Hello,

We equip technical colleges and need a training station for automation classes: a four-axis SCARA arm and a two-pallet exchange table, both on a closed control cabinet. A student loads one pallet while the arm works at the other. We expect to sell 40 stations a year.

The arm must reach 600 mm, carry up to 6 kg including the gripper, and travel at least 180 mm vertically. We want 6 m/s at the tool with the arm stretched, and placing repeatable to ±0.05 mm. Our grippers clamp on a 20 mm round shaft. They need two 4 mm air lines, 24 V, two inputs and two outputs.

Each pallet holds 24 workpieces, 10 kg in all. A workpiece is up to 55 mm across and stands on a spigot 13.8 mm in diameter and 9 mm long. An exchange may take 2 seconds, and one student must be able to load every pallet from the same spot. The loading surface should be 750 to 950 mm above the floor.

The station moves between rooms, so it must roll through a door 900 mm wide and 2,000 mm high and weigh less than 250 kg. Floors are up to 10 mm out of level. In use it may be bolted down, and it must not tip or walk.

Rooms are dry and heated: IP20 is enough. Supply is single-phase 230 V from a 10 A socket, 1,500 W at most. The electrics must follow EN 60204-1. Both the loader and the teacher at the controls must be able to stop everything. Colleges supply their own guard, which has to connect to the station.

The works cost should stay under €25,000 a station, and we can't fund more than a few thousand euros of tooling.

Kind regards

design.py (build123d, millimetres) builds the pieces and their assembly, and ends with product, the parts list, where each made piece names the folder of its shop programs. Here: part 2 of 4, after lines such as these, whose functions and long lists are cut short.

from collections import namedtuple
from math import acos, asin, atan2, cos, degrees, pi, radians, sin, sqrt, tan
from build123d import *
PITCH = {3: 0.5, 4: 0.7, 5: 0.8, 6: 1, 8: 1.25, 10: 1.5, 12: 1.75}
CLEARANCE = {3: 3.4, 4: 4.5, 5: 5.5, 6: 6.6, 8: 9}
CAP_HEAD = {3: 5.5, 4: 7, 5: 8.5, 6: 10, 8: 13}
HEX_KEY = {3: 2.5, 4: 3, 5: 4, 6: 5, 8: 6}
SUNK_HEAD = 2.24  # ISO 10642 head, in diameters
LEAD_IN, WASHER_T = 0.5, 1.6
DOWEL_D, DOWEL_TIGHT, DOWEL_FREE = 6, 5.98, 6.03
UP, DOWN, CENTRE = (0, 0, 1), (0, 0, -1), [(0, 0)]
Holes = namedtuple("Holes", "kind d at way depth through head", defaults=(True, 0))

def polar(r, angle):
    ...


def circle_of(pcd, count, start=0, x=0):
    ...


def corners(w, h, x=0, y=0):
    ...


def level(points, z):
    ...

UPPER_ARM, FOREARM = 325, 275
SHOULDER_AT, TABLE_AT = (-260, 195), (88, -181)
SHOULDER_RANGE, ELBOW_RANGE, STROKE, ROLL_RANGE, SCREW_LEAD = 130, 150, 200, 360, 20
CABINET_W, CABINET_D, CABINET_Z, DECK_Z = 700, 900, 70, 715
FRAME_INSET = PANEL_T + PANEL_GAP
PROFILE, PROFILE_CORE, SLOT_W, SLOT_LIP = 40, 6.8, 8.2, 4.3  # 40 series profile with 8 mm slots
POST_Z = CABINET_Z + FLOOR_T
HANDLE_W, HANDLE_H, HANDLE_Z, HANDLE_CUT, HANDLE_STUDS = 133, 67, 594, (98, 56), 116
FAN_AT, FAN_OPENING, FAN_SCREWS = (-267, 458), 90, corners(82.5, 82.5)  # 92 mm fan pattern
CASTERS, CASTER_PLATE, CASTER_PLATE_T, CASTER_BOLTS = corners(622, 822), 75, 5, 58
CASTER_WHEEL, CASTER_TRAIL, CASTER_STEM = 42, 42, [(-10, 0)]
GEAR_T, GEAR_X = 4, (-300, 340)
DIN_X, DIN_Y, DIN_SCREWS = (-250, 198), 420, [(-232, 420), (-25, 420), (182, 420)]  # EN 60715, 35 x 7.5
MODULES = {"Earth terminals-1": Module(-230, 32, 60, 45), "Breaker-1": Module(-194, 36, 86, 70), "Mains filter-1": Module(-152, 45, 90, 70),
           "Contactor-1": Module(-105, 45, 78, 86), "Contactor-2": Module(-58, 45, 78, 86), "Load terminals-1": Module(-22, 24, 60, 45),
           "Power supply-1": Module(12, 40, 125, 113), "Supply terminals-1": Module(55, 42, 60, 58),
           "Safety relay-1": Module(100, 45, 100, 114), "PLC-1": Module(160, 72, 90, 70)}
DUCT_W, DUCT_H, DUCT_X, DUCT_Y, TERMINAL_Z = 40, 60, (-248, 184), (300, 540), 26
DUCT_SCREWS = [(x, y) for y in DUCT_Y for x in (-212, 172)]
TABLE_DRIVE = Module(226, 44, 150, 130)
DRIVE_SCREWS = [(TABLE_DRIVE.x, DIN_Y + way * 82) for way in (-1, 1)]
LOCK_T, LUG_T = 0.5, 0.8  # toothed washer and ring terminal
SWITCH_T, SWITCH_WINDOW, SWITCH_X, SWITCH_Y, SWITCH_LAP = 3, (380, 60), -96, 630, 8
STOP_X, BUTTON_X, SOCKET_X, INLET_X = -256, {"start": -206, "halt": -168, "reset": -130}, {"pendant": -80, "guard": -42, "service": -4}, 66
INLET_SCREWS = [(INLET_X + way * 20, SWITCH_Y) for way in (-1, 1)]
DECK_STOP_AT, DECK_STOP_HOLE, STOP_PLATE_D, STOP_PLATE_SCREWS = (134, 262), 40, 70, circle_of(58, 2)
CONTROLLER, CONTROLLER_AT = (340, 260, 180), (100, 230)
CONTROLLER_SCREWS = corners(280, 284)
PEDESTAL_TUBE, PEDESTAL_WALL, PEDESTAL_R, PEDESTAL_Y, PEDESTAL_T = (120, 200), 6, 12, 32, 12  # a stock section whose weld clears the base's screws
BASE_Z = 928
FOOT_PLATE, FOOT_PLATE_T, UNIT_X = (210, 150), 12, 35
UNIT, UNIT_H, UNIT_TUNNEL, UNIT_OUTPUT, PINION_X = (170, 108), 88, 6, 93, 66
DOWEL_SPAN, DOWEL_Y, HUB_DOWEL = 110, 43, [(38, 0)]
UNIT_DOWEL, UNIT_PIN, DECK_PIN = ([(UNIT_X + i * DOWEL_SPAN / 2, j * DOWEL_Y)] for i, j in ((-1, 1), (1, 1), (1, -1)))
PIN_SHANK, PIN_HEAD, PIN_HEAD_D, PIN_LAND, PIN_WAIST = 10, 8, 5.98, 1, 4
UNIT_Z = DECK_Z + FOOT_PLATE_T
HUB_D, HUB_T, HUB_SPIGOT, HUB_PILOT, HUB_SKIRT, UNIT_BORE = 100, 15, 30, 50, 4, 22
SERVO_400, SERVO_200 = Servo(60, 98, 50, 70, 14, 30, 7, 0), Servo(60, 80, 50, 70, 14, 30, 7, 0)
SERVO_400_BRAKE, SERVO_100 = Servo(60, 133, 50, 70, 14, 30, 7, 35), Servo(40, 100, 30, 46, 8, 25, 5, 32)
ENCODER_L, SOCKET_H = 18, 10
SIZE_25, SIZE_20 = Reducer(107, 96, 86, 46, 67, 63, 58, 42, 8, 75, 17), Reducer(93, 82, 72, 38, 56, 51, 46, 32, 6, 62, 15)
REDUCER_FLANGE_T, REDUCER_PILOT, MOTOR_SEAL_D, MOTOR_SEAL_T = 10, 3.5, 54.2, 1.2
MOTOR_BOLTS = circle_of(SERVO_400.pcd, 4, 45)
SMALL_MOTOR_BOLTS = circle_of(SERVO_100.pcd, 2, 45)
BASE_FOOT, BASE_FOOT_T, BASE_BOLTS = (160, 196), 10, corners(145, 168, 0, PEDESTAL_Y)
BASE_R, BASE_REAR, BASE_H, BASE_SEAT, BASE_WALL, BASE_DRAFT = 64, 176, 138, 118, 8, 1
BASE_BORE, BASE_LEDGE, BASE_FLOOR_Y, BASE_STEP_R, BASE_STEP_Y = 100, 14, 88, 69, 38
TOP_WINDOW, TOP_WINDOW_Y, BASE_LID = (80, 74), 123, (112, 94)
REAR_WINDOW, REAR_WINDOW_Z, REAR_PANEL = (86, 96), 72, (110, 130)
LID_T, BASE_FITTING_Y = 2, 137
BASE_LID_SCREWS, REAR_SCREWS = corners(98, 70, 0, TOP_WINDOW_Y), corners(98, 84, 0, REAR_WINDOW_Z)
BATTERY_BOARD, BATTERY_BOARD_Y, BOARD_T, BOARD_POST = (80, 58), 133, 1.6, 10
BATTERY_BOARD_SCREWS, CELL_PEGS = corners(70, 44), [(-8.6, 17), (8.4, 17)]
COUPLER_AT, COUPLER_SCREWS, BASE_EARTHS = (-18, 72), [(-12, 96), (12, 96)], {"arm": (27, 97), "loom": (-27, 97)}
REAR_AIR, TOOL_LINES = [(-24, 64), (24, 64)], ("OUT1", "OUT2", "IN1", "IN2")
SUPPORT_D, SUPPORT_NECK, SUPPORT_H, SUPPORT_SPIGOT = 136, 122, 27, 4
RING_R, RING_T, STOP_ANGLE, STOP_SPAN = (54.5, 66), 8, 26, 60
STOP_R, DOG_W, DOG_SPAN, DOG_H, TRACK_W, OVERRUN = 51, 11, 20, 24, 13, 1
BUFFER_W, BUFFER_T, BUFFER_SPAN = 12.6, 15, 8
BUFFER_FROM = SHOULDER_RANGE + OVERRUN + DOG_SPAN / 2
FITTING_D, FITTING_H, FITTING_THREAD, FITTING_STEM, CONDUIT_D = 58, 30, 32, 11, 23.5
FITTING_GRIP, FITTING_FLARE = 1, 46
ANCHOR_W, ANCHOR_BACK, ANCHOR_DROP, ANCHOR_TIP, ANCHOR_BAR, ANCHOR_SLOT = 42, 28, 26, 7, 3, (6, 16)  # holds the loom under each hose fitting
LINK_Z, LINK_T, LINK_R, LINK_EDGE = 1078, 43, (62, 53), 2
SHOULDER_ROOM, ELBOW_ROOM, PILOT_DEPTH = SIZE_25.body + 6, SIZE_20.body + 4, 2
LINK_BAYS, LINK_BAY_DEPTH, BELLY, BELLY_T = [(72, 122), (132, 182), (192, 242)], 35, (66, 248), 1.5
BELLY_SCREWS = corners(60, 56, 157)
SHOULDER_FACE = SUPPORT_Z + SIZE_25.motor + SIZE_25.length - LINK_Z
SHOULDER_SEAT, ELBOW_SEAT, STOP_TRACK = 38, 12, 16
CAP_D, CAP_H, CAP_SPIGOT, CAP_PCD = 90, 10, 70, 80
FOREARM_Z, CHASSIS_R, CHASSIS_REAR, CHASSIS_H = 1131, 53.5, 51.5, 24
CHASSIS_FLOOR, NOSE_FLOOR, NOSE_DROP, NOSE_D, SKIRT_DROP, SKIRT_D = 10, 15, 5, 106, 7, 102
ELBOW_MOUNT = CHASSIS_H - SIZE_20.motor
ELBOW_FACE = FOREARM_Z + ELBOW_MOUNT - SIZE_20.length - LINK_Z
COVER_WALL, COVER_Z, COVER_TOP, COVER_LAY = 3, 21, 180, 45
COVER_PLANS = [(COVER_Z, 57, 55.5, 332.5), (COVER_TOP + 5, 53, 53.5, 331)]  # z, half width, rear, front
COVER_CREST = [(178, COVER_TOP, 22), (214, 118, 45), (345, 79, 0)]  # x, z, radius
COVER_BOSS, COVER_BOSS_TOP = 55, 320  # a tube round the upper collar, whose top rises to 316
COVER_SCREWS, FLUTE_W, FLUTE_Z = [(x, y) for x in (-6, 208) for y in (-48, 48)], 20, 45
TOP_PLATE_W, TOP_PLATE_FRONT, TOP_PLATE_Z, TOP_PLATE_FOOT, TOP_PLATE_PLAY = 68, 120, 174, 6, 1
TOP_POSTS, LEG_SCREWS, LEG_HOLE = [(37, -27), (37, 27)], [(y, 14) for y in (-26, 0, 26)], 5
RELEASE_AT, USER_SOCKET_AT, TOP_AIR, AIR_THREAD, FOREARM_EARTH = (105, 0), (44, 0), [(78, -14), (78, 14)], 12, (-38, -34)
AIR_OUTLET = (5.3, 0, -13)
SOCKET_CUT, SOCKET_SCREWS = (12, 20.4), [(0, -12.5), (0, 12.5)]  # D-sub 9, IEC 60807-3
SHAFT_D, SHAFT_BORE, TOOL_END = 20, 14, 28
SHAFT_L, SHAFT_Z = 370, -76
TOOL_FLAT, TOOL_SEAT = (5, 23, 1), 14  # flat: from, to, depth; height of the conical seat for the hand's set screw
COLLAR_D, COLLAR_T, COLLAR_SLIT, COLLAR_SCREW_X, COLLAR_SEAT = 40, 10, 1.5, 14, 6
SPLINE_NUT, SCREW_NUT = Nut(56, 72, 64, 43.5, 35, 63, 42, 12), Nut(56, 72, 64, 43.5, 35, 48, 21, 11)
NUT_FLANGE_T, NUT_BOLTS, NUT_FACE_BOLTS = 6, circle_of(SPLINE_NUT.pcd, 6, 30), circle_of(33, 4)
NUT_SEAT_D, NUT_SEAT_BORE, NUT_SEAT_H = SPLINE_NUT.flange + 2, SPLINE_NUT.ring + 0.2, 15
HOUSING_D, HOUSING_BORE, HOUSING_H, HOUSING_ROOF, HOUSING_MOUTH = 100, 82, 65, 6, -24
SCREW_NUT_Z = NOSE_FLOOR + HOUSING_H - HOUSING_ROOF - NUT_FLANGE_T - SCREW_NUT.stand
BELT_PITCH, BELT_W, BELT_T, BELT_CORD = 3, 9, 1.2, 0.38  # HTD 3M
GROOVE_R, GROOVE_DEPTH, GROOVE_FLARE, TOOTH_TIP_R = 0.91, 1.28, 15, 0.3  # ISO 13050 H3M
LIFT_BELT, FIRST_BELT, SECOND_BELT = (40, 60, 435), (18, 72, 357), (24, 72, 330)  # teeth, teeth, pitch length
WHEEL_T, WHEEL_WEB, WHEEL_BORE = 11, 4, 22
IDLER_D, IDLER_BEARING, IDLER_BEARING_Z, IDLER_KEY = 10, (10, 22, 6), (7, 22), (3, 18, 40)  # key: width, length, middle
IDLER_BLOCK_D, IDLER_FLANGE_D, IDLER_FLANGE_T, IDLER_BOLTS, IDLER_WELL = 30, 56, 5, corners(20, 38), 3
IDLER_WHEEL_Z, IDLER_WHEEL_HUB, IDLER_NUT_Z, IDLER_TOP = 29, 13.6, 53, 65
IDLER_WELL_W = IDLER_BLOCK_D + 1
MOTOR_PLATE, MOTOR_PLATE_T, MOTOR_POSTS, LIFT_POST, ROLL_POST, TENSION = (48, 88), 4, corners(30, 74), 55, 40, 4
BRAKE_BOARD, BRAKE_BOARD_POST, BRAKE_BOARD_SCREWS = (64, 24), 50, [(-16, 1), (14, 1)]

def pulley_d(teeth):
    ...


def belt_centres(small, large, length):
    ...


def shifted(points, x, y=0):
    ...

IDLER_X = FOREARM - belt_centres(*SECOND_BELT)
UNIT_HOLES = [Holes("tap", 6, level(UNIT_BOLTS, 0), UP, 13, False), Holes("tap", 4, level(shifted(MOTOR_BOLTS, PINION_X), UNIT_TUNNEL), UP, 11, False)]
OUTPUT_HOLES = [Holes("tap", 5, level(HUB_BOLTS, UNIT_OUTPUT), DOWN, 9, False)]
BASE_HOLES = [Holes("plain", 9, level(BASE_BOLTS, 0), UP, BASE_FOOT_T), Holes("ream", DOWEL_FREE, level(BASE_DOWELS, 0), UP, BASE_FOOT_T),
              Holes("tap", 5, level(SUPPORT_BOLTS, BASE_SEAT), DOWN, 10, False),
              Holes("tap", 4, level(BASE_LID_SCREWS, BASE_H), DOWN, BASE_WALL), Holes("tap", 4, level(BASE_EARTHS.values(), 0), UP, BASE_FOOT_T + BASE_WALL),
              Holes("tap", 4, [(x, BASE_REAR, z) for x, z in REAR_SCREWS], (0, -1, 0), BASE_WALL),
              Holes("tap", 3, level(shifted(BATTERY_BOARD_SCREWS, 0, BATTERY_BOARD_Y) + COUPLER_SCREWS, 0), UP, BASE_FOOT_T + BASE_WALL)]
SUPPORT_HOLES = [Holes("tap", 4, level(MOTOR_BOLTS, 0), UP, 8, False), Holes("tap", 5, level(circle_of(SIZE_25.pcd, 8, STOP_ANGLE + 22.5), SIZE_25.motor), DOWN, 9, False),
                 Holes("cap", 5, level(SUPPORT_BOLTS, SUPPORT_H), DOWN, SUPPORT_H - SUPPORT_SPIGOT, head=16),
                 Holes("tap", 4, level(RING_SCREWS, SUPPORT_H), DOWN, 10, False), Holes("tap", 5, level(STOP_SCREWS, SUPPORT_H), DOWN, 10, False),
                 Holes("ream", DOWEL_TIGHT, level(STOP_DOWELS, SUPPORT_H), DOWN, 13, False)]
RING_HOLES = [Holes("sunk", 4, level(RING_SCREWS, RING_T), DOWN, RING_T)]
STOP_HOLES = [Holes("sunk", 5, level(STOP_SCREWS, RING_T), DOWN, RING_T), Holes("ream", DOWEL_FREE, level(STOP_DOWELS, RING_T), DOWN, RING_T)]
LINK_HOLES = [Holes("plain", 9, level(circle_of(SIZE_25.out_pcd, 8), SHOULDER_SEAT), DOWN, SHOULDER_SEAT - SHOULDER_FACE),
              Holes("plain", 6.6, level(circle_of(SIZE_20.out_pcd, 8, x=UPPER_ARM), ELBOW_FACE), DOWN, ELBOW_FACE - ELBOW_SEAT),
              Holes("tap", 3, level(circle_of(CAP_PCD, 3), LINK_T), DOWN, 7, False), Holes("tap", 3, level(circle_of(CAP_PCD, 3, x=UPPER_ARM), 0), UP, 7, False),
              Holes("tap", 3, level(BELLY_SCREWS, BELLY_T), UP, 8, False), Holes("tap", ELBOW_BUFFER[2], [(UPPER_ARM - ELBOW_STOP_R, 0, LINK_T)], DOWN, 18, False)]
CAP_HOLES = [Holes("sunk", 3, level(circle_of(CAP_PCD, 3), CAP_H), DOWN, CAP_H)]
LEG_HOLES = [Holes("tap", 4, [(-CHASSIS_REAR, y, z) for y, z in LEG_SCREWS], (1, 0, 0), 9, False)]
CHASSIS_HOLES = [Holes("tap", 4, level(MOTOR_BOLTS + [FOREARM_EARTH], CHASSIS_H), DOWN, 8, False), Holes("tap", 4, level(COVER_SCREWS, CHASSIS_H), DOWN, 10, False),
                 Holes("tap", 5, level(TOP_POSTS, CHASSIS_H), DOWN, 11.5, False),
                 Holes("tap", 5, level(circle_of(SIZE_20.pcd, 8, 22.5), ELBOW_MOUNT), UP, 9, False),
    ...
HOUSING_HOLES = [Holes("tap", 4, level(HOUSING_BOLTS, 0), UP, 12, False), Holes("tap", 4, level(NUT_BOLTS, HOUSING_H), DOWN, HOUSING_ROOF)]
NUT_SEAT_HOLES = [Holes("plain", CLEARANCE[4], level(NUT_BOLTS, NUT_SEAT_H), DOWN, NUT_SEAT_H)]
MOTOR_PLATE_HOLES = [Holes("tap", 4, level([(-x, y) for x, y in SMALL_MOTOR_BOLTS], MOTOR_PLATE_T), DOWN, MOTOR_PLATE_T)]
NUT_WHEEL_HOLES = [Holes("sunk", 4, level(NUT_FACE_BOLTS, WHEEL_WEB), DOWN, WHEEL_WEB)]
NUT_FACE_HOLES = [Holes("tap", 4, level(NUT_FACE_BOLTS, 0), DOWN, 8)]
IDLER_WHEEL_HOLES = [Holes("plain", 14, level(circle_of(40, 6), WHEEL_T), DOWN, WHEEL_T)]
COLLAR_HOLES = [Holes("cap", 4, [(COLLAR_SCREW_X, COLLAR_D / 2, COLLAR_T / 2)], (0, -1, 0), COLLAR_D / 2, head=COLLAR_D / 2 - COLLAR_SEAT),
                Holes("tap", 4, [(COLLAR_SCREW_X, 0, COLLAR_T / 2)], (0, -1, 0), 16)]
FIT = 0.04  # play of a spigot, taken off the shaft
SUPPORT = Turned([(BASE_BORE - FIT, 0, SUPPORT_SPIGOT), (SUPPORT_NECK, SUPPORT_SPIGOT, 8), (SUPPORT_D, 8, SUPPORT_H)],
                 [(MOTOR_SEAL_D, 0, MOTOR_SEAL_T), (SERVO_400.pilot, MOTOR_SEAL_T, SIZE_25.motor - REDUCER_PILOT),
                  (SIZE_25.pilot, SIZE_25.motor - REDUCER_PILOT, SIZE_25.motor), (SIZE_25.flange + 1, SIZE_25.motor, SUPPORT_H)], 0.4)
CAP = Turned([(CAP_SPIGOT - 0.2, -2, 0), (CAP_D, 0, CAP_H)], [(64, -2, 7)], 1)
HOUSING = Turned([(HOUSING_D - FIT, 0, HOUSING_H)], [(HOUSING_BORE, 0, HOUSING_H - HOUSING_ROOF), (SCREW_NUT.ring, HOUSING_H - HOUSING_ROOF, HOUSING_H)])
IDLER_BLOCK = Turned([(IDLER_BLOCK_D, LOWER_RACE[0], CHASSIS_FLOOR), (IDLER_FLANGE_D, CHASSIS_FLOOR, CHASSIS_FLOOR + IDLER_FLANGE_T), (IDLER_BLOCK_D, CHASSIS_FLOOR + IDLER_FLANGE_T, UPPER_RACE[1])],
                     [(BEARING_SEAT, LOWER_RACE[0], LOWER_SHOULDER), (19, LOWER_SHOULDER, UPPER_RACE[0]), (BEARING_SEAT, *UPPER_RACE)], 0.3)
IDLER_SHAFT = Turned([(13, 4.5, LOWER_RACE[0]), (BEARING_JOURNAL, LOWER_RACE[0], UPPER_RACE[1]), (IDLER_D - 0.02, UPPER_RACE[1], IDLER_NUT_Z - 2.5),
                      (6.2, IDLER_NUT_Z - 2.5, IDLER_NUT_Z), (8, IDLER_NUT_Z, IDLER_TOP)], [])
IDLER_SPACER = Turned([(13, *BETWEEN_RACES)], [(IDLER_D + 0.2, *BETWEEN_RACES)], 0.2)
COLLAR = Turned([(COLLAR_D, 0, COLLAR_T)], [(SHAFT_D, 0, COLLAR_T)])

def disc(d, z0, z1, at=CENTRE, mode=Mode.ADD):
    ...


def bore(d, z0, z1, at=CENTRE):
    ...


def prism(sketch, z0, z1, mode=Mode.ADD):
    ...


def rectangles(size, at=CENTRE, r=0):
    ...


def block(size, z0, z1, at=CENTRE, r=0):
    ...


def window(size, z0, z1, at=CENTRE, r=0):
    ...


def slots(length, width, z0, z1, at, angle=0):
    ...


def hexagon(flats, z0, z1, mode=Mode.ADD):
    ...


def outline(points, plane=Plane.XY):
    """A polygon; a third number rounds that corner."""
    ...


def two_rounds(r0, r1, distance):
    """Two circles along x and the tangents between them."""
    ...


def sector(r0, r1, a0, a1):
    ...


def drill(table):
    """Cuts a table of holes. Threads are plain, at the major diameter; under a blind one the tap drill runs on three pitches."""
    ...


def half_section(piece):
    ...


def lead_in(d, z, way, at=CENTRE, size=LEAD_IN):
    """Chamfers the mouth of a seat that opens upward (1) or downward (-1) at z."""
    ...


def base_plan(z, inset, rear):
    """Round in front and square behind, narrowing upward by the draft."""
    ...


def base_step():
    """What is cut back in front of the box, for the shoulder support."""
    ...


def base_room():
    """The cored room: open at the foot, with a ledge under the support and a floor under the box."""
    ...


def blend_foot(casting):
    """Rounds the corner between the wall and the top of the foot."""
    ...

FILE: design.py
def make_base():
    with BuildPart() as base:
        loft([base_plan(z, 0, BASE_REAR) for z in (BASE_FOOT_T, BASE_H)], ruled=True)
        block(BASE_FOOT, 0, BASE_FOOT_T, [(0, PEDESTAL_Y)], 8)
        blend_foot(base)
        prism(base_step(), BASE_SEAT, BASE_H, Mode.SUBTRACT)
        add(base_room(), mode=Mode.SUBTRACT)
        bore(BASE_BORE, BASE_SEAT - BASE_LEDGE - 1, BASE_SEAT)
        lead_in(BASE_BORE, BASE_SEAT, 1)
        window(TOP_WINDOW, BASE_H - BASE_WALL - 1, BASE_H, [(0, TOP_WINDOW_Y)], 7)
        with BuildSketch(Plane.XZ.offset(-BASE_REAR)):
            with Locations((0, REAR_WINDOW_Z)):
                RectangleRounded(*REAR_WINDOW, 7)
        extrude(amount=BASE_WALL + 1, mode=Mode.SUBTRACT)
        drill(BASE_HOLES)
    return base.part


def make_base_lid():
    with BuildPart() as lid:
        block(BASE_LID, 0, LID_T, [(0, TOP_WINDOW_Y + 2)], 4)
        bore(FITTING_THREAD + 0.5, 0, LID_T, [(0, BASE_FITTING_Y)])
        bore(CLEARANCE[4], 0, LID_T, BASE_LID_SCREWS)
    return lid.part


def make_rear_panel():
    with BuildPart() as panel:
        block(REAR_PANEL, 0, LID_T, [(0, REAR_WINDOW_Z + 7)], 3)
        bore(CLEARANCE[4], 0, LID_T, REAR_SCREWS)
        bore(AIR_THREAD + 0.3, 0, LID_T, REAR_AIR)
    return panel.part


def make_coupler_plate():
    with BuildPart() as plate:
        prism(outline([(-43, 59, 3), (19, 59, 3), (19, 101, 3), (-19, 101, 3), (-19, 87, 2), (-43, 87, 3)]), 0, LID_T)
        window((38.4, 14.4), 0, LID_T, [COUPLER_AT])
        bore(CLEARANCE[3], 0, LID_T, COUPLER_SCREWS)
    return plate.part


def make_loom_anchor():
    """Clamped under a hose fitting's locknut; the loom is tied to the bar at the tip of its lower leg, so that twist ends there."""
    back, low, t = -ANCHOR_BACK, -ANCHOR_DROP, LID_T
    side = [(ANCHOR_W / 2, 0), (back, 0, 2 * t), (back, low, 2 * t), (-ANCHOR_TIP, low), (-ANCHOR_TIP, low + t), (back + t, low + t, t), (back + t, -t, t), (ANCHOR_W / 2, -t)]
    with BuildPart() as anchor:
        extrude(outline(side, Plane.XZ), amount=ANCHOR_W / 2, both=True)
        bore(FITTING_THREAD + 0.5, -t, 0)
        window(ANCHOR_SLOT, low, low + t, [(-ANCHOR_TIP - ANCHOR_BAR - ANCHOR_SLOT[0] / 2, 0)], 1)
    return anchor.part


def make_battery_board():
    with BuildPart() as board:
        block(BATTERY_BOARD, 0, BOARD_T)
        bore(3.2, 0, BOARD_T, BATTERY_BOARD_SCREWS + CELL_PEGS)
    return board.part


def make_shoulder_support():
    with BuildPart() as support:
        revolve(half_section(SUPPORT), Axis.Z)
        drill(SUPPORT_HOLES)
    return support.part


def make_shoulder_ring():
    gap = STOP_SPAN / 2 + 0.5
    with BuildPart() as ring:
        prism(sector(*RING_R, STOP_ANGLE + gap, STOP_ANGLE + 360 - gap), 0, RING_T)
        drill(RING_HOLES)
    return ring.part


def stop_dog():
    return sector(STOP_R - DOG_W / 2, STOP_R + DOG_W / 2, STOP_ANGLE - DOG_SPAN / 2, STOP_ANGLE + DOG_SPAN / 2)


def make_stop_block():
    with BuildPart() as stop:
        with BuildSketch() as plan:
            add(sector(RING_R[0], SUPPORT_D / 2, STOP_ANGLE - STOP_SPAN / 2, STOP_ANGLE + STOP_SPAN / 2))
            add(stop_dog())
            fillet([plan.vertices().sort_by_distance(polar(RING_R[0], STOP_ANGLE + way * DOG_SPAN / 2))[0] for way in (-1, 1)], 4.5)
        extrude(amount=RING_T, dir=UP)
        prism(stop_dog(), RING_T, DOG_H)
        drill(STOP_HOLES)
    return stop.part


def make_shoulder_buffer():
    with BuildPart() as buffer:
        prism(sector(STOP_R - BUFFER_W / 2, STOP_R + BUFFER_W / 2, 0, BUFFER_SPAN), -BUFFER_T / 2, BUFFER_T / 2)
        disc(BUFFER_W, -BUFFER_T / 2, BUFFER_T / 2, [polar(STOP_R, BUFFER_SPAN)])
    return buffer.part


# ================================================================ inner link
def link_bay(x0, x1, wall, r):
    half = [LINK_R[0] - wall - (LINK_R[0] - LINK_R[1]) * x / UPPER_ARM for x in (x0, x1)]
    return outline([(x0, -half[0], r), (x1, -half[1], r), (x1, half[1], r), (x0, half[0], r)])


def link_bays():
    return [link_bay(*bay, 9, 10) for bay in LINK_BAYS]


def belly_recess(play=0):
    return link_bay(BELLY[0] + play, BELLY[1] - play, 4 + play, 12 - play)


def stop_track():
    half = BUFFER_FROM + BUFFER_SPAN
    with BuildSketch(mode=Mode.PRIVATE) as plan:
        with BuildLine(mode=Mode.PRIVATE):
            track = CenterArc((0, 0), STOP_R, STOP_ANGLE + 90 - half, 2 * half)
        SlotArc(track, TRACK_W)
    return plan.sketch


def make_inner_link():
    elbow = [(UPPER_ARM, 0)]
    with BuildPart() as link:
        prism(two_rounds(*LINK_R, UPPER_ARM), 0, LINK_T)
        fillet(link.edges().group_by(Axis.Z)[-1], LINK_EDGE)
        # Shoulder: room for the reducer, the pilot of its output, and the stop dog's track, whose ends hold the buffers
        bore(SHOULDER_ROOM, 0, SHOULDER_FACE - PILOT_DEPTH)
        bore(SIZE_25.hub, 0, SHOULDER_FACE)
        lead_in(SIZE_25.hub, SHOULDER_FACE - PILOT_DEPTH, -1)
        prism(stop_track(), 0, STOP_TRACK, Mode.SUBTRACT)
        bore(CAP_SPIGOT, SHOULDER_SEAT, LINK_T)
        # Elbow: the same from above
        bore(ELBOW_ROOM, ELBOW_FACE + PILOT_DEPTH, LINK_T, elbow)
        bore(SIZE_20.hub, ELBOW_FACE, LINK_T, elbow)
        lead_in(SIZE_20.hub, ELBOW_FACE + PILOT_DEPTH, 1, elbow)
        bore(CAP_SPIGOT, 0, ELBOW_SEAT, elbow)
        # Three bays between ribs, closed by the belly plate
        prism(belly_recess(), 0, BELLY_T, Mode.SUBTRACT)
        for bay in link_bays():
            prism(bay, 0, LINK_BAY_DEPTH, Mode.SUBTRACT)
        drill(LINK_HOLES)
    return link.part


def make_belly_plate():
    with BuildPart() as plate:
        prism(belly_recess(0.5), 0, BELLY_T)
        bore(CLEARANCE[3], 0, BELLY_T, BELLY_SCREWS)
    return plate.part


def make_joint_cap():
    with BuildPart() as cap:
        revolve(half_section(CAP), Axis.Z)
        drill(CAP_HOLES)
    return cap.part


# ================================================================ forearm
def forearm_plan(z, half, rear, front, corner):
    with BuildSketch(Plane.XY.offset(z), mode=Mode.PRIVATE) as plan:
        with BuildLine():
            ThreePointArc((front - half, -half), (front, 0), (front - half, half))
            FilletPolyline((front - half, half), (-rear, half), (-rear, -half), (front - half, -half), radius=corner)
        make_face()
    return plan.sketch


def belt_tray():
    return rectangles((190, 86), [(138, 0)], 10)


def make_forearm_chassis():
    nose = [(FOREARM, 0)]
    with BuildPart() as chassis:
        prism(forearm_plan(0, CHASSIS_R, CHASSIS_REAR, FOREARM + CHASSIS_R, 19), 0, CHASSIS_H)
        disc(SKIRT_D, -SKIRT_DROP, 0)
        disc(NOSE_D, -NOSE_DROP, 0, nose)
        # Elbow: reducer from below, motor from above
        bore(SIZE_20.flange + 1, -SKIRT_DROP, ELBOW_MOUNT)
        bore(SIZE_20.pilot, 0, ELBOW_MOUNT + REDUCER_PILOT)
        lead_in(SIZE_20.pilot, ELBOW_MOUNT, -1)
        bore(SERVO_200.pilot, 0, CHASSIS_H)
        bore(MOTOR_SEAL_D, CHASSIS_H - MOTOR_SEAL_T, CHASSIS_H)
        # Belt tray, the well in which the idler block slides, and the seats of nut housing and spline nut
        prism(belt_tray(), CHASSIS_FLOOR, CHASSIS_H, Mode.SUBTRACT)
        slots(IDLER_WELL_W + TENSION, IDLER_WELL_W, IDLER_WELL, CHASSIS_H, [(IDLER_X, 0)])
        bore(HOUSING_D, NOSE_FLOOR, CHASSIS_H, nose)
        bore(SPLINE_NUT.ring, -NOSE_DROP, NOSE_FLOOR, nose)
        lead_in(SPLINE_NUT.ring, NOSE_FLOOR, 1, nose)
        drill(CHASSIS_HOLES + LEG_HOLES)
    return chassis.part


def cover_body(inset):
    """The cover's outer form, or with an inset the room inside it: drafted sides under a crest that falls to the nose."""
    (x0, z0, r0), (x1, z1, r1), (x2, z2, _) = COVER_CREST
    crest = [(-70, 0), (x2, 0), (x2, z2 - inset), (x1 - 0.7 * inset, z1 - 0.85 * inset, r1 + inset), (x0 - 0.6 * inset, z0 - inset, r0 - inset), (-70, z0 - inset)]
    with BuildPart(mode=Mode.PRIVATE) as body:
        loft([forearm_plan(z, half - inset, rear - inset, front - inset, 22 - inset) for z, half, rear, front in COVER_PLANS], ruled=True)
        extrude(outline(crest, Plane.XZ), amount=70, both=True, mode=Mode.INTERSECT)
        roof = [face for face in body.faces() if face.normal_at().Z > 0.3]
        rim = [edge for face in roof for edge in face.edges() if sum(edge in other.edges() for other in roof) == 1]
        fillet(rim, 6 - inset)
    return body.part


def make_forearm_cover():
    r, nose = COVER_BOSS / 2, [(FOREARM, 0)]
    opening = 2 * (TOP_PLATE_FRONT + TOP_PLATE_PLAY), TOP_PLATE_W + 2 * TOP_PLATE_PLAY
    flutes = [(x, y * 1.25) for x, y in COVER_SCREWS]
    with BuildPart(mode=Mode.PRIVATE) as room:
        add(cover_body(COVER_WALL))
        slots(24 + FLUTE_W + 2 * COVER_WALL, FLUTE_W + 2 * COVER_WALL, CHASSIS_H, COVER_TOP, flutes, 90)
        window([size + 2 * COVER_WALL for size in opening], TOP_PLATE_Z - COVER_WALL, COVER_TOP, r=7 + COVER_WALL)
    with BuildPart(mode=Mode.PRIVATE) as cover:
        add(cover_body(0))
        boss = [(0, 80), (r + 14, 80), (r + 14, 84), (r, 94, 10), (r, COVER_BOSS_TOP, 1.5), (0, COVER_BOSS_TOP)]
        revolve(outline(boss, Plane.XZ.shift_origin((FOREARM, 0, 0))), Axis((FOREARM, 0, 0), UP))
        add(room.part, mode=Mode.SUBTRACT)
        bore(SCREW_NUT.ring + 2, 70, SCREW_NUT_Z + SCREW_NUT.stand + SCREW_NUT.ring_l + 1, nose)
        bore(COVER_BOSS - 2 * COVER_WALL, 70, COVER_BOSS_TOP, nose)  # the upper collar runs in it; without a lip, nothing is caught when the shaft rises
        slots(24 + FLUTE_W, FLUTE_W, FLUTE_Z, COVER_TOP + 1, flutes, 90)
        bore(CLEARANCE[5], CHASSIS_H, FLUTE_Z, COVER_SCREWS)  # a size up, for the shrinkage of the print
        window(opening, 0, COVER_TOP + 1, r=7)  # runs out down the back, round the top plate and its leg
    with BuildPart() as laid:
        add(cover.part, rotation=(0, 0, COVER_LAY))  # along the diagonal of the printer's bed
    return laid.part


def make_top_plate():
    back, top, t = -CHASSIS_REAR, TOP_PLATE_Z + LID_T, LID_T
    side = [(back - t, TOP_PLATE_FOOT), (back, TOP_PLATE_FOOT), (back, TOP_PLATE_Z, t), (TOP_PLATE_FRONT, TOP_PLATE_Z), (TOP_PLATE_FRONT, top), (back - t, top, 2 * t)]
    with BuildPart() as plate:
        extrude(outline(side, Plane.XZ), amount=TOP_PLATE_W / 2, both=True)
        fillet(plate.edges().filter_by(Axis.Z).group_by(Axis.X)[-1], 6)
        bore(FITTING_THREAD + 0.5, TOP_PLATE_Z, top)
        bore(CLEARANCE[5], TOP_PLATE_Z, top, TOP_POSTS)
        bore(AIR_THREAD + 0.3, TOP_PLATE_Z, top, TOP_AIR + [RELEASE_AT])
        window(SOCKET_CUT, TOP_PLATE_Z, top, [USER_SOCKET_AT], 2)
        slots(2 * SOCKET_SCREWS[1][1] + 3.1, 3.1, TOP_PLATE_Z, top, [USER_SOCKET_AT], 90)
        drill([Holes("plain", LEG_HOLE, LEG_HOLES[0].at, (-1, 0, 0), t)])
    return plate.part


def make_nut_seat():
    with BuildPart() as seat:
        disc(NUT_SEAT_D, 0, NUT_SEAT_H)
        bore(NUT_SEAT_BORE, 0, NUT_SEAT_H)
        drill(NUT_SEAT_HOLES)
    return seat.part


def make_nut_housing():
    with BuildPart() as housing:
        revolve(half_section(HOUSING), Axis.Z)
        window((HOUSING_D, HOUSING_D), 0, HOUSING_H - HOUSING_ROOF, [(HOUSING_MOUTH - HOUSING_D / 2, 0)])  # open toward the motors
        drill(HOUSING_HOLES)
    return housing.part


def make_motor_plate():
    with BuildPart() as plate:
        block(MOTOR_PLATE, 0, MOTOR_PLATE_T, r=4)
        bore(SERVO_100.pilot + 0.3, 0, MOTOR_PLATE_T)
        slots(CLEARANCE[4] + TENSION, CLEARANCE[4], 0, MOTOR_PLATE_T, MOTOR_POSTS)
        drill(MOTOR_PLATE_HOLES)
    return plate.part


def pulley_section(teeth):
    """Round-bottomed grooves whose flanks flare into rounded tips."""
    r = pulley_d(teeth) / 2
    root = r - GROOVE_DEPTH
    x, y = shifted([polar(GROOVE_R, 90 + GROOVE_FLARE)], root + GROOVE_R)[0]
    with BuildLine(mode=Mode.PRIVATE) as half:
        bottom = RadiusArc((root, 0), (x, y), GROOVE_R)
        out = sqrt(r ** 2 - (y * cos(radians(GROOVE_FLARE)) - x * sin(radians(GROOVE_FLARE))) ** 2) - x * cos(radians(GROOVE_FLARE)) - y * sin(radians(GROOVE_FLARE))
        flank = PolarLine(bottom @ 1, out, GROOVE_FLARE)
        RadiusArc(flank @ 1, polar(r, 180 / teeth), -r)
        fillet(half.vertices().sort_by_distance(flank @ 1)[0], TOOTH_TIP_R)
    pitch = [*half.edges(), *[edge.mirror(Plane.XZ) for edge in half.edges()]]
    return Face(Wire([edge.rotate(Axis.Z, 360 * k / teeth) for k in range(teeth) for edge in pitch])).clean()


def toothed(teeth, z0, z1):
    prism(pulley_section(teeth), z0, z1)


def nut_pulley(teeth):
    """A cup that is centred on a nut's core and screwed to its face at z = 0."""
    with BuildPart() as pulley:
        toothed(teeth, WHEEL_WEB - WHEEL_T, WHEEL_WEB)
        bore(SPLINE_NUT.core, WHEEL_WEB - WHEEL_T, 0)
        lead_in(SPLINE_NUT.core, WHEEL_WEB - WHEEL_T, -1)
        bore(WHEEL_BORE, 0, WHEEL_WEB)
        drill(NUT_WHEEL_HOLES)
    return pulley.part


def make_roll_pulley():
    return nut_pulley(SECOND_BELT[1])


def make_lift_pulley():
    return nut_pulley(LIFT_BELT[1])


def keyway_reach(d, key):
    return round(d / 2 + 0.47 * key, 1)


def keyed_bore(d, key, z0, z1):
    """A bore with a DIN 6885 keyway along +x."""
    reach = keyway_reach(d, key)
    bore(d, z0, z1)
    window((reach, key), z0, z1, [(reach / 2, 0)])


def make_idler_pulley():
    with BuildPart() as pulley:
        toothed(FIRST_BELT[1], 0, WHEEL_T)
        disc(IDLER_WHEEL_HUB, -1, 0)  # bears on the bearing's inner ring
        keyed_bore(IDLER_D, IDLER_KEY[0], -1, WHEEL_T)
        drill(IDLER_WHEEL_HOLES)
    return pulley.part


def make_idler_block():
    with BuildPart() as housing:
        revolve(half_section(IDLER_BLOCK), Axis.Z)
        slots(CLEARANCE[4] + TENSION, CLEARANCE[4], CHASSIS_FLOOR, CHASSIS_FLOOR + IDLER_FLANGE_T, IDLER_BOLTS)
    return housing.part


def make_idler_shaft():
    width, length, middle = IDLER_KEY
    with BuildPart() as shaft:
        revolve(half_section(IDLER_SHAFT), Axis.Z)
        with BuildSketch(Plane.YZ.offset(IDLER_D / 2 - 0.6 * width)):
            with Locations((0, middle)):
                SlotOverall(length, width, rotation=90)
        extrude(amount=width, mode=Mode.SUBTRACT)
    return shaft.part


def make_idler_spacer():
    with BuildPart() as spacer:
        revolve(half_section(IDLER_SPACER), Axis.Z)
    return spacer.part


def make_stop_collar():
    with BuildPart() as collar:
        revolve(half_section(COLLAR), Axis.Z)
        window((COLLAR_D / 2, COLLAR_SLIT), 0, COLLAR_T, [(COLLAR_D / 3, 0)])
        drill(COLLAR_HOLES)
    return collar.part


def make_brake_board():
    with BuildPart() as board:
        block(BRAKE_BOARD, 0, BOARD_T)
        bore(4.3, 0, BOARD_T, BRAKE_BOARD_SCREWS)
    return board.part


# ================================================================ bought parts
def cap_screw(d, length):
    with BuildPart() as screw:
        disc(CAP_HEAD[d], 0, d)
        disc(d, -length, 0)
        hexagon(HEX_KEY[d], 0.45 * d, d, Mode.SUBTRACT)
    return screw.part


def button_screw(d, length):
    head, high, key = {3: (5.7, 1.65, 2), 4: (7.6, 2.2, 2.5), 5: (9.5, 2.75, 3), 8: (14, 4.4, 5)}[d]
    with BuildPart() as screw:
        revolve(outline([(0, -length), (d / 2, -length), (d / 2, 0), (head / 2, 0), (0.45 * head, 0.4 * high), (0.24 * head, high), (0, high)], Plane.XZ), Axis.Z)
        hexagon(key, 0.35 * high, high, Mode.SUBTRACT)
    return screw.part


def sunk_screw(d, length):
    with BuildPart() as screw:
        revolve(outline([(0, -length), (d / 2, -length), (d / 2, (1 - SUNK_HEAD) * d / 2), (SUNK_HEAD * d / 2, 0), (0, 0)], Plane.XZ), Axis.Z)
        hexagon((d + 1) / 2, -0.4 * d, 0, Mode.SUBTRACT)
    return screw.part


def ring(inside, outside, z0, z1):
    with BuildPart() as part:
        disc(outside, z0, z1)
        if inside:
            bore(inside, z0, z1)
    return part.part


def nut(d, flats, high):
    with BuildPart() as part:
        hexagon(flats, 0, high)
        bore(d, 0, high)
    return part.part


def lock_nut():
    with BuildPart() as part:
        hexagon(13, 0, 6.8)
        disc(12, 0, 9.2)
        bore(8, 0, 9.2)
    return part.part


def lock_washer():
    with BuildPart() as part:
        disc(8, 0, LOCK_T)
        bore(4.3, 0, LOCK_T)
        bore(1.4, 0, LOCK_T, circle_of(7.8, 8))
    return part.part


def weld_stud(flange):
    with BuildPart() as part:
        disc(14, 0, flange)
        disc(4, 0, 10)
    return part.part


def diamond_pin():
    """The shank lies under z = 0; the head bears on two lands, toward +y and -y."""
    land, crest = PIN_LAND / 2, sqrt(PIN_HEAD_D ** 2 - PIN_LAND ** 2) / 2
    relief = [(land, -crest), (PIN_WAIST / 2, 0), (land, crest), (DOWEL_D, crest), (DOWEL_D, -crest)]
    with BuildPart() as pin:
        disc(DOWEL_D, -PIN_SHANK, 0)
        disc(PIN_HEAD_D, 0, PIN_HEAD)
        ends = pin.edges().filter_by(GeomType.CIRCLE).sort_by(Axis.Z)
        chamfer([ends[0], ends[-1]], LEAD_IN)
        for way in (-1, 1):
            prism(outline([(way * x, way * y) for x, y in relief]), 0, PIN_HEAD, Mode.SUBTRACT)
    return pin.part


def o_ring(inside, cord):
    with BuildPart() as part:
        Torus((inside + cord) / 2, cord / 2)
    return part.part


def standoff(d, length):
    with BuildPart() as part:
        hexagon(2 * d - 0.5, 0, length)
        disc(d, -2 * d, 0)
        bore(d, length - 9, length)
    return part.part


def slot_nut(d):
    with BuildPart() as part:
        extrude(outline([(-7, 0), (7, 0), (7, -3.5), (5, -6), (-5, -6), (-7, -3.5)], Plane.YZ), amount=11, both=True)
        bore(d, -6, 0)
    return part.part


def on_stud(d, high, thread, length, tapped=0):
    with BuildPart() as part:
        disc(d, 0, high)
        disc(thread, -length, 0)
        if tapped:
            bore(thread, high - tapped, high)
    return part.part

def recessed_handle():
    with BuildPart() as handle:
        block((HANDLE_W, HANDLE_H), 0, 5, r=2)
        chamfer(handle.edges().group_by(Axis.Z)[-1], 1)
        block([size - 1 for size in HANDLE_CUT], -22, 0, r=3)
        window((92, 50), -19.5, 1)
        window((92, 29), 0, 5, [(0, -10.5)])
        disc(4, -8, 0, [(way * HANDLE_STUDS / 2, 0) for way in (-1, 1)])
    return handle.part


def fan_frame():
    with BuildPart() as frame:
        block((92, 92), -25, 0, r=5)
        bore(88, -25, 0)
        disc(34, -25, -21)
        block((90, 4), -25, -22)
        block((4, 90), -25, -22)
        bore(CLEARANCE[4], -25, 0, FAN_SCREWS)
    return frame.part


def fan_impeller():
    with BuildPart() as impeller:
        disc(34, -21, -2)
        with Locations(*[Rot(0, 0, 360 * k / 7) * Pos(28, 0, -11.5) * Rot(40, 0, 0) for k in range(7)]):
            Box(28, 22, 1.2)
    return impeller.part


def caster_plate():
    with BuildPart() as plate:
        block((CASTER_PLATE, CASTER_PLATE), CABINET_Z - CASTER_PLATE_T, CABINET_Z, r=4)
        bore(CLEARANCE[6], 0, CABINET_Z, corners(CASTER_BOLTS, CASTER_BOLTS))
        bore(16, 0, CABINET_Z)
    return plate.part


def caster_axle(d, length, mode=Mode.ADD):
    with Locations((CASTER_TRAIL, 0, CASTER_WHEEL / 2)):
        Cylinder(d / 2, length, rotation=(90, 0, 0), mode=mode)


def caster_body():
    with BuildPart() as body:
        prism(Pos(-6, 0) * two_rounds(31.5, 20, 42), 20, 54)
        fillet(body.edges().group_by(Axis.Z)[-1], 4)
        disc(62, 50, CABINET_Z - CASTER_PLATE_T)
        disc(16, 60, CABINET_Z - 0.5)  # king pin
        caster_axle(18, 34)
        caster_axle(8, 50, Mode.SUBTRACT)
        window((CASTER_WHEEL + 2, 25), 0, CASTER_WHEEL + 3, [(CASTER_TRAIL, 0)])
        window((26, 20), 42, 48, [(-14, -30), (-14, 30)])
        bore(58, 25, 31, CASTER_STEM)
        bore(12, 20, 48, CASTER_STEM)
    return body.part


def caster_foot():
    with BuildPart() as foot:
        disc(40, 15, 20, CASTER_STEM)  # wound up
        disc(12, 15, 46, CASTER_STEM)
    return foot.part


def caster_thumbwheel():
    with BuildPart() as wheel:
        disc(57, 25.5, 30.5, CASTER_STEM)
        bore(12, 25, 31, CASTER_STEM)
        bore(5, 25, 31, shifted(circle_of(60, 18), *CASTER_STEM[0]))
    return wheel.part


def caster_wheel():
    with BuildPart() as wheel:
        caster_axle(CASTER_WHEEL, 24)
        caster_axle(8, 36)
    return wheel.part


def din_rail():
    half = [(13.5, 0), (13.5, 6.5), (17.5, 6.5), (17.5, 7.5), (12.5, 7.5), (12.5, 1)]
    with BuildPart() as rail:
        extrude(outline(half + [(-y, z) for y, z in half[::-1]], Plane.YZ.offset(DIN_X[0])), amount=DIN_X[1] - DIN_X[0], dir=(1, 0, 0))
        bore(CLEARANCE[4], 0, 1, shifted(DIN_SCREWS, 0, -DIN_Y))
    return rail.part


def rail_module(size):
    with BuildPart() as module:
        block((size.w, size.h), 3, 0.75 * size.deep)
        block((size.w, 45), 10, size.deep)
        window((size.w, 35.2), 6.4, 7.5)
        window((size.w, 33.8), 3, 7.5)  # claws behind the rail's lips
        count = int(size.w // 10)
        bore(4, 0.75 * size.deep - 4, 0.75 * size.deep, [(10 * (k - (count - 1) / 2), way * (size.h / 2 - 4)) for k in range(count) for way in (-1, 1)])
    return module.part


def wiring_duct():
    length, middle = DUCT_X[1] - DUCT_X[0], [(sum(DUCT_X) / 2, 0)]
    with BuildPart() as duct:
        block((length, DUCT_W), 0, DUCT_H, middle)
        window((length, DUCT_W - 4), 2, DUCT_H, middle)
        window((16, DUCT_W), 12, DUCT_H, [(size.x, 0) for size in MODULES.values()])
        bore(CLEARANCE[4], 0, 2, [(x, 0) for x, _ in DUCT_SCREWS[:2]])
    return duct.part


def tie_mount():
    with BuildPart() as mount:
        block((25, 25), 0, 2, r=2)
        block((12, 8), 2, 7)
        window((6, 8), 2, 5)
    return mount.part


def table_drive():
    with BuildPart() as drive:
        block((TABLE_DRIVE.w, TABLE_DRIVE.h + 26), 0, 3)
        block((TABLE_DRIVE.w, TABLE_DRIVE.h), 0, TABLE_DRIVE.deep)
        window((3, TABLE_DRIVE.h), 6, 40, [(x, 0) for x in (-15, -9, -3, 3, 9, 15)])
        bore(CLEARANCE[4], 0, 3, shifted(DRIVE_SCREWS, -TABLE_DRIVE.x, -DIN_Y))
    return drive.part


def robot_controller():
    w, d, h = CONTROLLER
    with BuildPart() as case:
        block((w, d), 0, h, r=3)
        block((w - 30, d + 44), 0, 4)
        bore(CLEARANCE[6], 0, 4, CONTROLLER_SCREWS)
        window((6, 4), 40, 140, [(14 * k, way * d / 2) for k in range(8) for way in (-1, 1)])
    return case.part


def panel_button(thread, head, high, deep):
    with BuildPart() as button:
        disc(thread, -deep, 0)
        disc(thread + 5, 0, 2)
        disc(0.8 * thread, 0, high)
        disc(head, 0.6 * high, high)
        fillet(button.edges().group_by(Axis.Z)[-1], 0.2 * high)
    return button.part


def mains_inlet():
    with BuildPart() as inlet:
        block((48, 56), 0, 3, r=6)
        block((27.5, 47.5), -24, 0)
        window((24.5, 16.5), -14, 3, [(0, -11)], 2)  # IEC 60320 C14
        block((20, 13), 3, 7, [(0, 14)])
        bore(CLEARANCE[3], 0, 3, shifted(INLET_SCREWS, -INLET_X, -SWITCH_Y))
    return inlet.part


def panel_socket(mouth):
    """A feed-through for a 22 mm hole; its mouth is round, or square for RJ45."""
    with BuildPart() as socket:
        disc(22, -22, 0)
        disc(29, 0, 3)
        disc(23, 0, 10)
        bore(mouth, 0, 10) if mouth else window((11.9, 9), -4, 10)
    return socket.part


def user_socket():
    with BuildPart() as socket:
        block((12.6, 30.8), 0, 1, r=1)
        block((10.7, 19.3), -4, 0, r=2)
        block((8, 16.4), -8, 7, r=2)
        bore(3.1, 0, 1, SOCKET_SCREWS)
    return socket.part


def jack_post():
    with BuildPart() as post:
        hexagon(4.8, 0, 6)
        disc(3, -7, 0)
        bore(2.8, 1, 6)
    return post.part


def air_elbow():
    """Takes a 4 mm tube from above, and inside along +x."""
    with BuildPart() as elbow:
        hexagon(14, 0, 4)
        disc(9.5, 0, 7)
        disc(AIR_THREAD, -8, 0)
        disc(2 * AIR_OUTLET[0], -17, 0)
        bore(4, -2, 7)
    return elbow.part


def motor_coupler():
    with BuildPart() as coupler:
        block((38, 14), -14, 14)
        block((42, 18), 0, 1.5)
        window((2, 14), -12, -LID_T + 1, [(-17, 0), (17, 0)])
        extrude(outline([(-19.7, -LID_T - 0.1), (19.7, -LID_T - 0.1), (19, -6), (-19, -6)], Plane.XZ), amount=3, both=True)  # snap ears
    return coupler.part


def hose_fitting():
    with BuildPart() as fitting:
        disc(FITTING_D, 0, FITTING_H)
        fillet(fitting.edges().group_by(Axis.Z)[-1], 4)
        chamfer(fitting.edges().group_by(Axis.Z)[0], 2)
        disc(FITTING_THREAD, -FITTING_STEM, 0)
        bore(CONDUIT_D, -FITTING_STEM, FITTING_H)
        with BuildSketch(Plane.XZ):  # the mouth flares on the conduit's least bend radius
            with Locations((0, FITTING_GRIP)):
                Rectangle(FITTING_D / 2, FITTING_H - FITTING_GRIP, align=Align.MIN)
            with Locations((CONDUIT_D / 2 + FITTING_FLARE, FITTING_GRIP)):
                Circle(FITTING_FLARE, mode=Mode.SUBTRACT)
        revolve(axis=Axis.Z, mode=Mode.SUBTRACT)
    return fitting.part


def socket_at(servo, encoder):
    """The middle of a servo's power or encoder connector, which stands on its +x side."""
    way = -1 if encoder else 1
    return servo.side / 2 + SOCKET_H / 2, way * 0.15 * servo.side, ENCODER_L - servo.length + way * ENCODER_L / 2


def servo_case(servo, z0, z1, encoder):
    x, y, z = socket_at(servo, encoder)
    block((servo.side, servo.side), z0, z1, r=3)
    window((20, 20), z0, min(z1, -servo.lug), circle_of(servo.pcd + 16, 4, 45), 4)
    block((SOCKET_H, 15), z - 7, z + 7, [(x, y)])


def servo_stator(servo):
    with BuildPart() as stator:
        servo_case(servo, ENCODER_L - servo.length, 0, False)
        disc(servo.pilot - 0.02, 0, 2.5)
        bore(servo.shaft + 18, ENCODER_L - servo.length, -2)
        bore(servo.shaft + 0.2, -2, 2.5)
        bore(CLEARANCE[4], -servo.lug, 0, MOTOR_BOLTS if servo.side == 60 else SMALL_MOTOR_BOLTS)
    return stator.part


def servo_encoder(servo):
    with BuildPart() as encoder:
        servo_case(servo, -servo.length, ENCODER_L - servo.length, True)
        bore(26, 3 - servo.length, ENCODER_L - servo.length)
    return encoder.part


def servo_rotor(servo):
    rear, r = ENCODER_L - servo.length, servo.shaft / 2
    with BuildPart() as rotor:
        disc(servo.shaft, rear - 8, servo.shaft_l)
        disc(servo.shaft + 17, rear + servo.brake + 10, -12)  # magnets
        disc(23, rear - 9, rear - 8)  # code disc
        if servo.side == 60:
            block((4, 5), servo.shaft_l - 22, servo.shaft_l - 2, [(r, 0)])  # key
            bore(5, servo.shaft_l - 10, servo.shaft_l)
        else:
            window((1, 8), 4, servo.shaft_l, [(r, 0)])  # flat
    return rotor.part


def circular_spline(size):
    with BuildPart() as case:
        disc(size.pilot - 0.02, -3, 0)
        disc(size.flange, 0, REDUCER_FLANGE_T)
        disc(size.body, 0, size.length - 3)
        bore(size.cup, -3, size.length)
        bore(size.body - 8, size.length - 16, size.length)
        add(ring(size.seal - 0.7, size.seal + 4.7, 0, 1.5), mode=Mode.SUBTRACT)
        bore(CLEARANCE[5], 0, REDUCER_FLANGE_T, circle_of(size.pcd, 8, 22.5))
    return case.part


def output_holes(size):
    return [Holes("tap", size.out_thread, level(circle_of(size.out_pcd, 8), size.length), DOWN, 12)]


def flexspline(size):
    with BuildPart() as cup:
        disc(size.cup - 0.2, 0, size.length - 17)
        disc(size.hub - 0.02, 0, size.length)
        bore(size.cup - 2, 0, size.length - 18)
        bore(16, 0, size.length - 8)
        drill(output_holes(size))
    return cup.part


def wave_generator(size):
    seat = SERVO_400.shaft_l - size.motor
    with BuildPart() as plug:
        disc(size.cup - 2.2, 1, 11)
        disc(26, -3, seat + 3)
        keyed_bore(SERVO_400.shaft + 0.02, 5, -3, seat)
        bore(CLEARANCE[5], seat, seat + 3)
    return plug.part


def unit_housing():
    (length, width), left = UNIT, UNIT_X - UNIT[0] / 2
    with BuildPart() as housing:
        block((length, width - 8), 0, UNIT_H, [(UNIT_X, 0)], 3)
        for relief in ([(left, 0), (52, 0), (40, 14), (26, 22), (left, 22)], [(28, 42), (40, 40), (66, 56), (54, 58)], [(104, 0), (left + length, 0), (left + length, UNIT_H), (104, UNIT_H)]):
            extrude(outline(relief, Plane.XZ), amount=width / 2, both=True)
        with BuildSketch(Plane.XZ.offset(width / 2 - 4), Plane.XZ.offset(4 - width / 2)):
            with Locations((88, 24)):
                SlotOverall(30, 5, rotation=58)
        extrude(amount=3, both=True, mode=Mode.SUBTRACT)
        window((length, 70), 0, UNIT_TUNNEL, [(UNIT_X, 0)])
        bore(96, 30, UNIT_H)
        bore(40, 0, 60, [(PINION_X, 0)])
        bore(SERVO_400.pilot, 0, UNIT_TUNNEL + 4, [(PINION_X, 0)])
        bore(DOWEL_FREE, 0, 10, UNIT_DOWEL + UNIT_PIN)
        drill(UNIT_HOLES)
    return housing.part


def unit_output():
    with BuildPart() as output:
        disc(93, 38, 56)
        disc(70, 38, UNIT_OUTPUT)
        disc(90, UNIT_OUTPUT - 14, UNIT_OUTPUT)
        disc(HUB_PILOT - FIT, 38, UNIT_OUTPUT + 2)
        bore(UNIT_BORE, 38, UNIT_OUTPUT + 2)
        bore(DOWEL_FREE, UNIT_OUTPUT - 8, UNIT_OUTPUT, HUB_DOWEL)
        drill(OUTPUT_HOLES)
    return output.part


def unit_input():
    with BuildPart() as pinion:
        disc(38.8, 12, 59.9)
        keyed_bore(SERVO_400.shaft, 5, 12, UNIT_TUNNEL + SERVO_400.shaft_l)
    return pinion.part


def spline_shaft():
    """Two ball tracks of the screw and two straight ones, which all run out at the top; the tool end has a flat and a conical seat."""
    r, turns = SHAFT_D / 2, (SHAFT_L - TOOL_END - COLLAR_T) // SCREW_LEAD
    start = SHAFT_L - turns * SCREW_LEAD
    with BuildSketch(mode=Mode.PRIVATE) as section:
        Circle(r)
        with PolarLocations(r + 7.5, 2):
            Circle(9, mode=Mode.SUBTRACT)
    lead = Solid.extrude_linear_with_rotation(section.sketch.face(), (0, 0, 0), (0, 0, SCREW_LEAD), 360)
    grooved = [Pos(0, 0, start + SCREW_LEAD * k) * lead for k in range(turns)]
    with BuildPart() as shaft:
        add(grooved[0].fuse(*grooved[1:], glue=True))
        disc(SHAFT_D, 0, start)
        bore(SHAFT_BORE, 0, SHAFT_L)
        bore(3.2, TOOL_END, SHAFT_L, circle_of(SHAFT_D + 1.2, 2, 75))
        window((2 * TOOL_FLAT[2], SHAFT_D), *TOOL_FLAT[:2], [(-r, 0)])
        with Locations(Plane(origin=(0, -r, TOOL_SEAT), z_dir=(0, 1, 0))):
            Cone(2.2, 0.2, 2, align=(Align.CENTER, Align.CENTER, Align.MIN), mode=Mode.SUBTRACT)
    return shaft.part


def ball_nut(size):
    """Its pulley face lies on z = 0."""
    with BuildPart() as core:
        disc(size.core - 0.02, -size.stand - size.ring_l, 0)
        disc(size.tail, -size.length, 0)
        bore(SHAFT_D + 0.1, -size.length, 0)
        drill(NUT_FACE_HOLES)
    return core.part


def nut_bearing(size):
    with BuildPart() as outer:
        disc(size.ring - 0.02, -size.stand - size.ring_l, -size.stand)
        disc(size.flange, -size.stand - NUT_FLANGE_T, -size.stand)
        bore(size.core + 0.08, -size.length, 0)
        bore(CLEARANCE[4], -size.length, 0, NUT_BOLTS)
    return outer.part


SET_SCREW_HOLES = [Holes("tap", 4, [(9, 0, -5.5)], (-1, 0, 0), 6)]


def small_pulley(teeth, on_motor):
    """Flanged, with the belt's edge on z = 0."""
    flange = pulley_d(teeth) + 5
    with BuildPart() as pulley:
        toothed(teeth, -0.5, BELT_W + 0.5)
        disc(flange, -1.5, -0.5)
        disc(flange, BELT_W + 0.5, BELT_W + 1.5)
        if on_motor:
            disc(18, -9, -1)
            bore(SERVO_100.shaft + 0.02, -9, BELT_W + 2)
            drill(SET_SCREW_HOLES)
        else:
            disc(18, -2, BELT_W + 2)
            keyed_bore(IDLER_D, IDLER_KEY[0], -2, BELT_W + 2)
    return pulley.part


def timing_belt(small, large, length):
    r0, r1, distance = pulley_d(small) / 2, pulley_d(large) / 2, belt_centres(small, large, length)
    with BuildPart() as belt:
        prism(two_rounds(r0 + BELT_T, r1 + BELT_T, distance), 0, BELT_W)
        prism(two_rounds(r0, r1, distance), 0, BELT_W, Mode.SUBTRACT)
    return belt.part


def parallel_key():
    width, length, _ = IDLER_KEY
    with BuildPart() as key:
        with BuildSketch():
            SlotOverall(length, width)
        extrude(amount=width)
    return key.part


# ================================================================ assembly
if __name__ == "__main__":
    FLIP = Rot(180, 0, 0)
    WHITE, ANODISED, ALUMINIUM, STEEL = "#f1f4f3 paint", "#b4bcb9 anodised aluminium", "aluminium 6061-T6", "mild steel S235"
    pieces, shapes, places, bodies = {}, {}, {}, {"cabinet": []}

    def enter(name, shape, entry, where):
        """Lists a piece and its copies; where is a list of places on the cabinet, or one for each body."""
        pieces[name], shapes[name] = entry, shape
        for body, spots in (where if isinstance(where, dict) else {"cabinet": where}).items():
            for spot in spots:
                copy = f"{name}-{len(every(name)) + 1}"
                places[copy] = spot
                bodies.setdefault(body, []).append(copy)

    def every(name):
        return [name] if name in places else [copy for copy in places if copy.rpartition("-")[0] == name]

    def copies(name):
        return [places[copy] * shapes[name] for copy in every(name)]

    def made(name, shape, material, finish, where):
        enter(name, shape, {"folder": name.lower().replace(" ", "_"), "material": material, "finish": finish}, where)

    def bought(name, shape, sold_as, where, **facts):
        enter(name, shape, {"bought": sold_as, **facts}, where)

    def screws(name, standard, d, length, where, **facts):
        """Class 10.9 or better; on arm and table they go in with medium thread locker."""
        shape = {"ISO4762": cap_screw, "ISO7380": button_screw, "ISO10642": sunk_screw}[standard](d, length)
        bought(name, shape, f"{standard} M{d}x{length}", where, **facts)

    def at(frame, points, z, turn=Rot(0, 0, 0)):
        return [frame * Pos(x, y, z) * turn for x, y in points]

    def thread(male, d, z0, z1, pitch=None, x=0):
        return {"male": male, "d": d, "pitch": pitch or PITCH[d], "from": [x, 0, z0], "to": [x, 0, z1]}

    def tapped(table):
        return [{"male": False, "d": h.d, "pitch": PITCH[h.d], "from": p, "to": [u + h.depth * v for u, v in zip(p, h.way)]} for h in table for p in h.at]

    def point(frame, x=0, y=0, z=0):
        return [round(v, 3) for v in (frame * Pos(x, y, z)).position]

    def way(frame, x=0, y=0, z=0):
        return [round(v, 6) for v in (frame * Pos(x, y, z)).position - frame.position]

    # ------------------------------------------------------------ frames
    world = Pos(0, 0, 0)
    sides = [Rot(0, 0, 90 * k) * Pos(0, -(CABINET_D, CABINET_W)[k % 2] / 2, 0) * Rot(90, 0, 0) for k in range(4)]  # y up, z outward
    front, right, rear, left = sides
    gear = left * Pos(0, 0, -FRAME_INSET - PROFILE - GEAR_T) * Rot(0, 180, 0)
    switches = rear * Pos(0, 0, SWITCH_T - FRAME_INSET)
    deck_stop = Pos(*DECK_STOP_AT, DECK_Z + SWITCH_T)
    controller = Pos(*CONTROLLER_AT, POST_Z)
    fan = right * Pos(*FAN_AT, 0)
    table = Pos(*TABLE_AT, 0)
    table_motor = table * Pos(PINION_X, 0, UNIT_Z + UNIT_TUNNEL) * Rot(0, 0, 180)
    column = Pos(*SHOULDER_AT, 0)
    base = column * Pos(0, 0, BASE_Z)
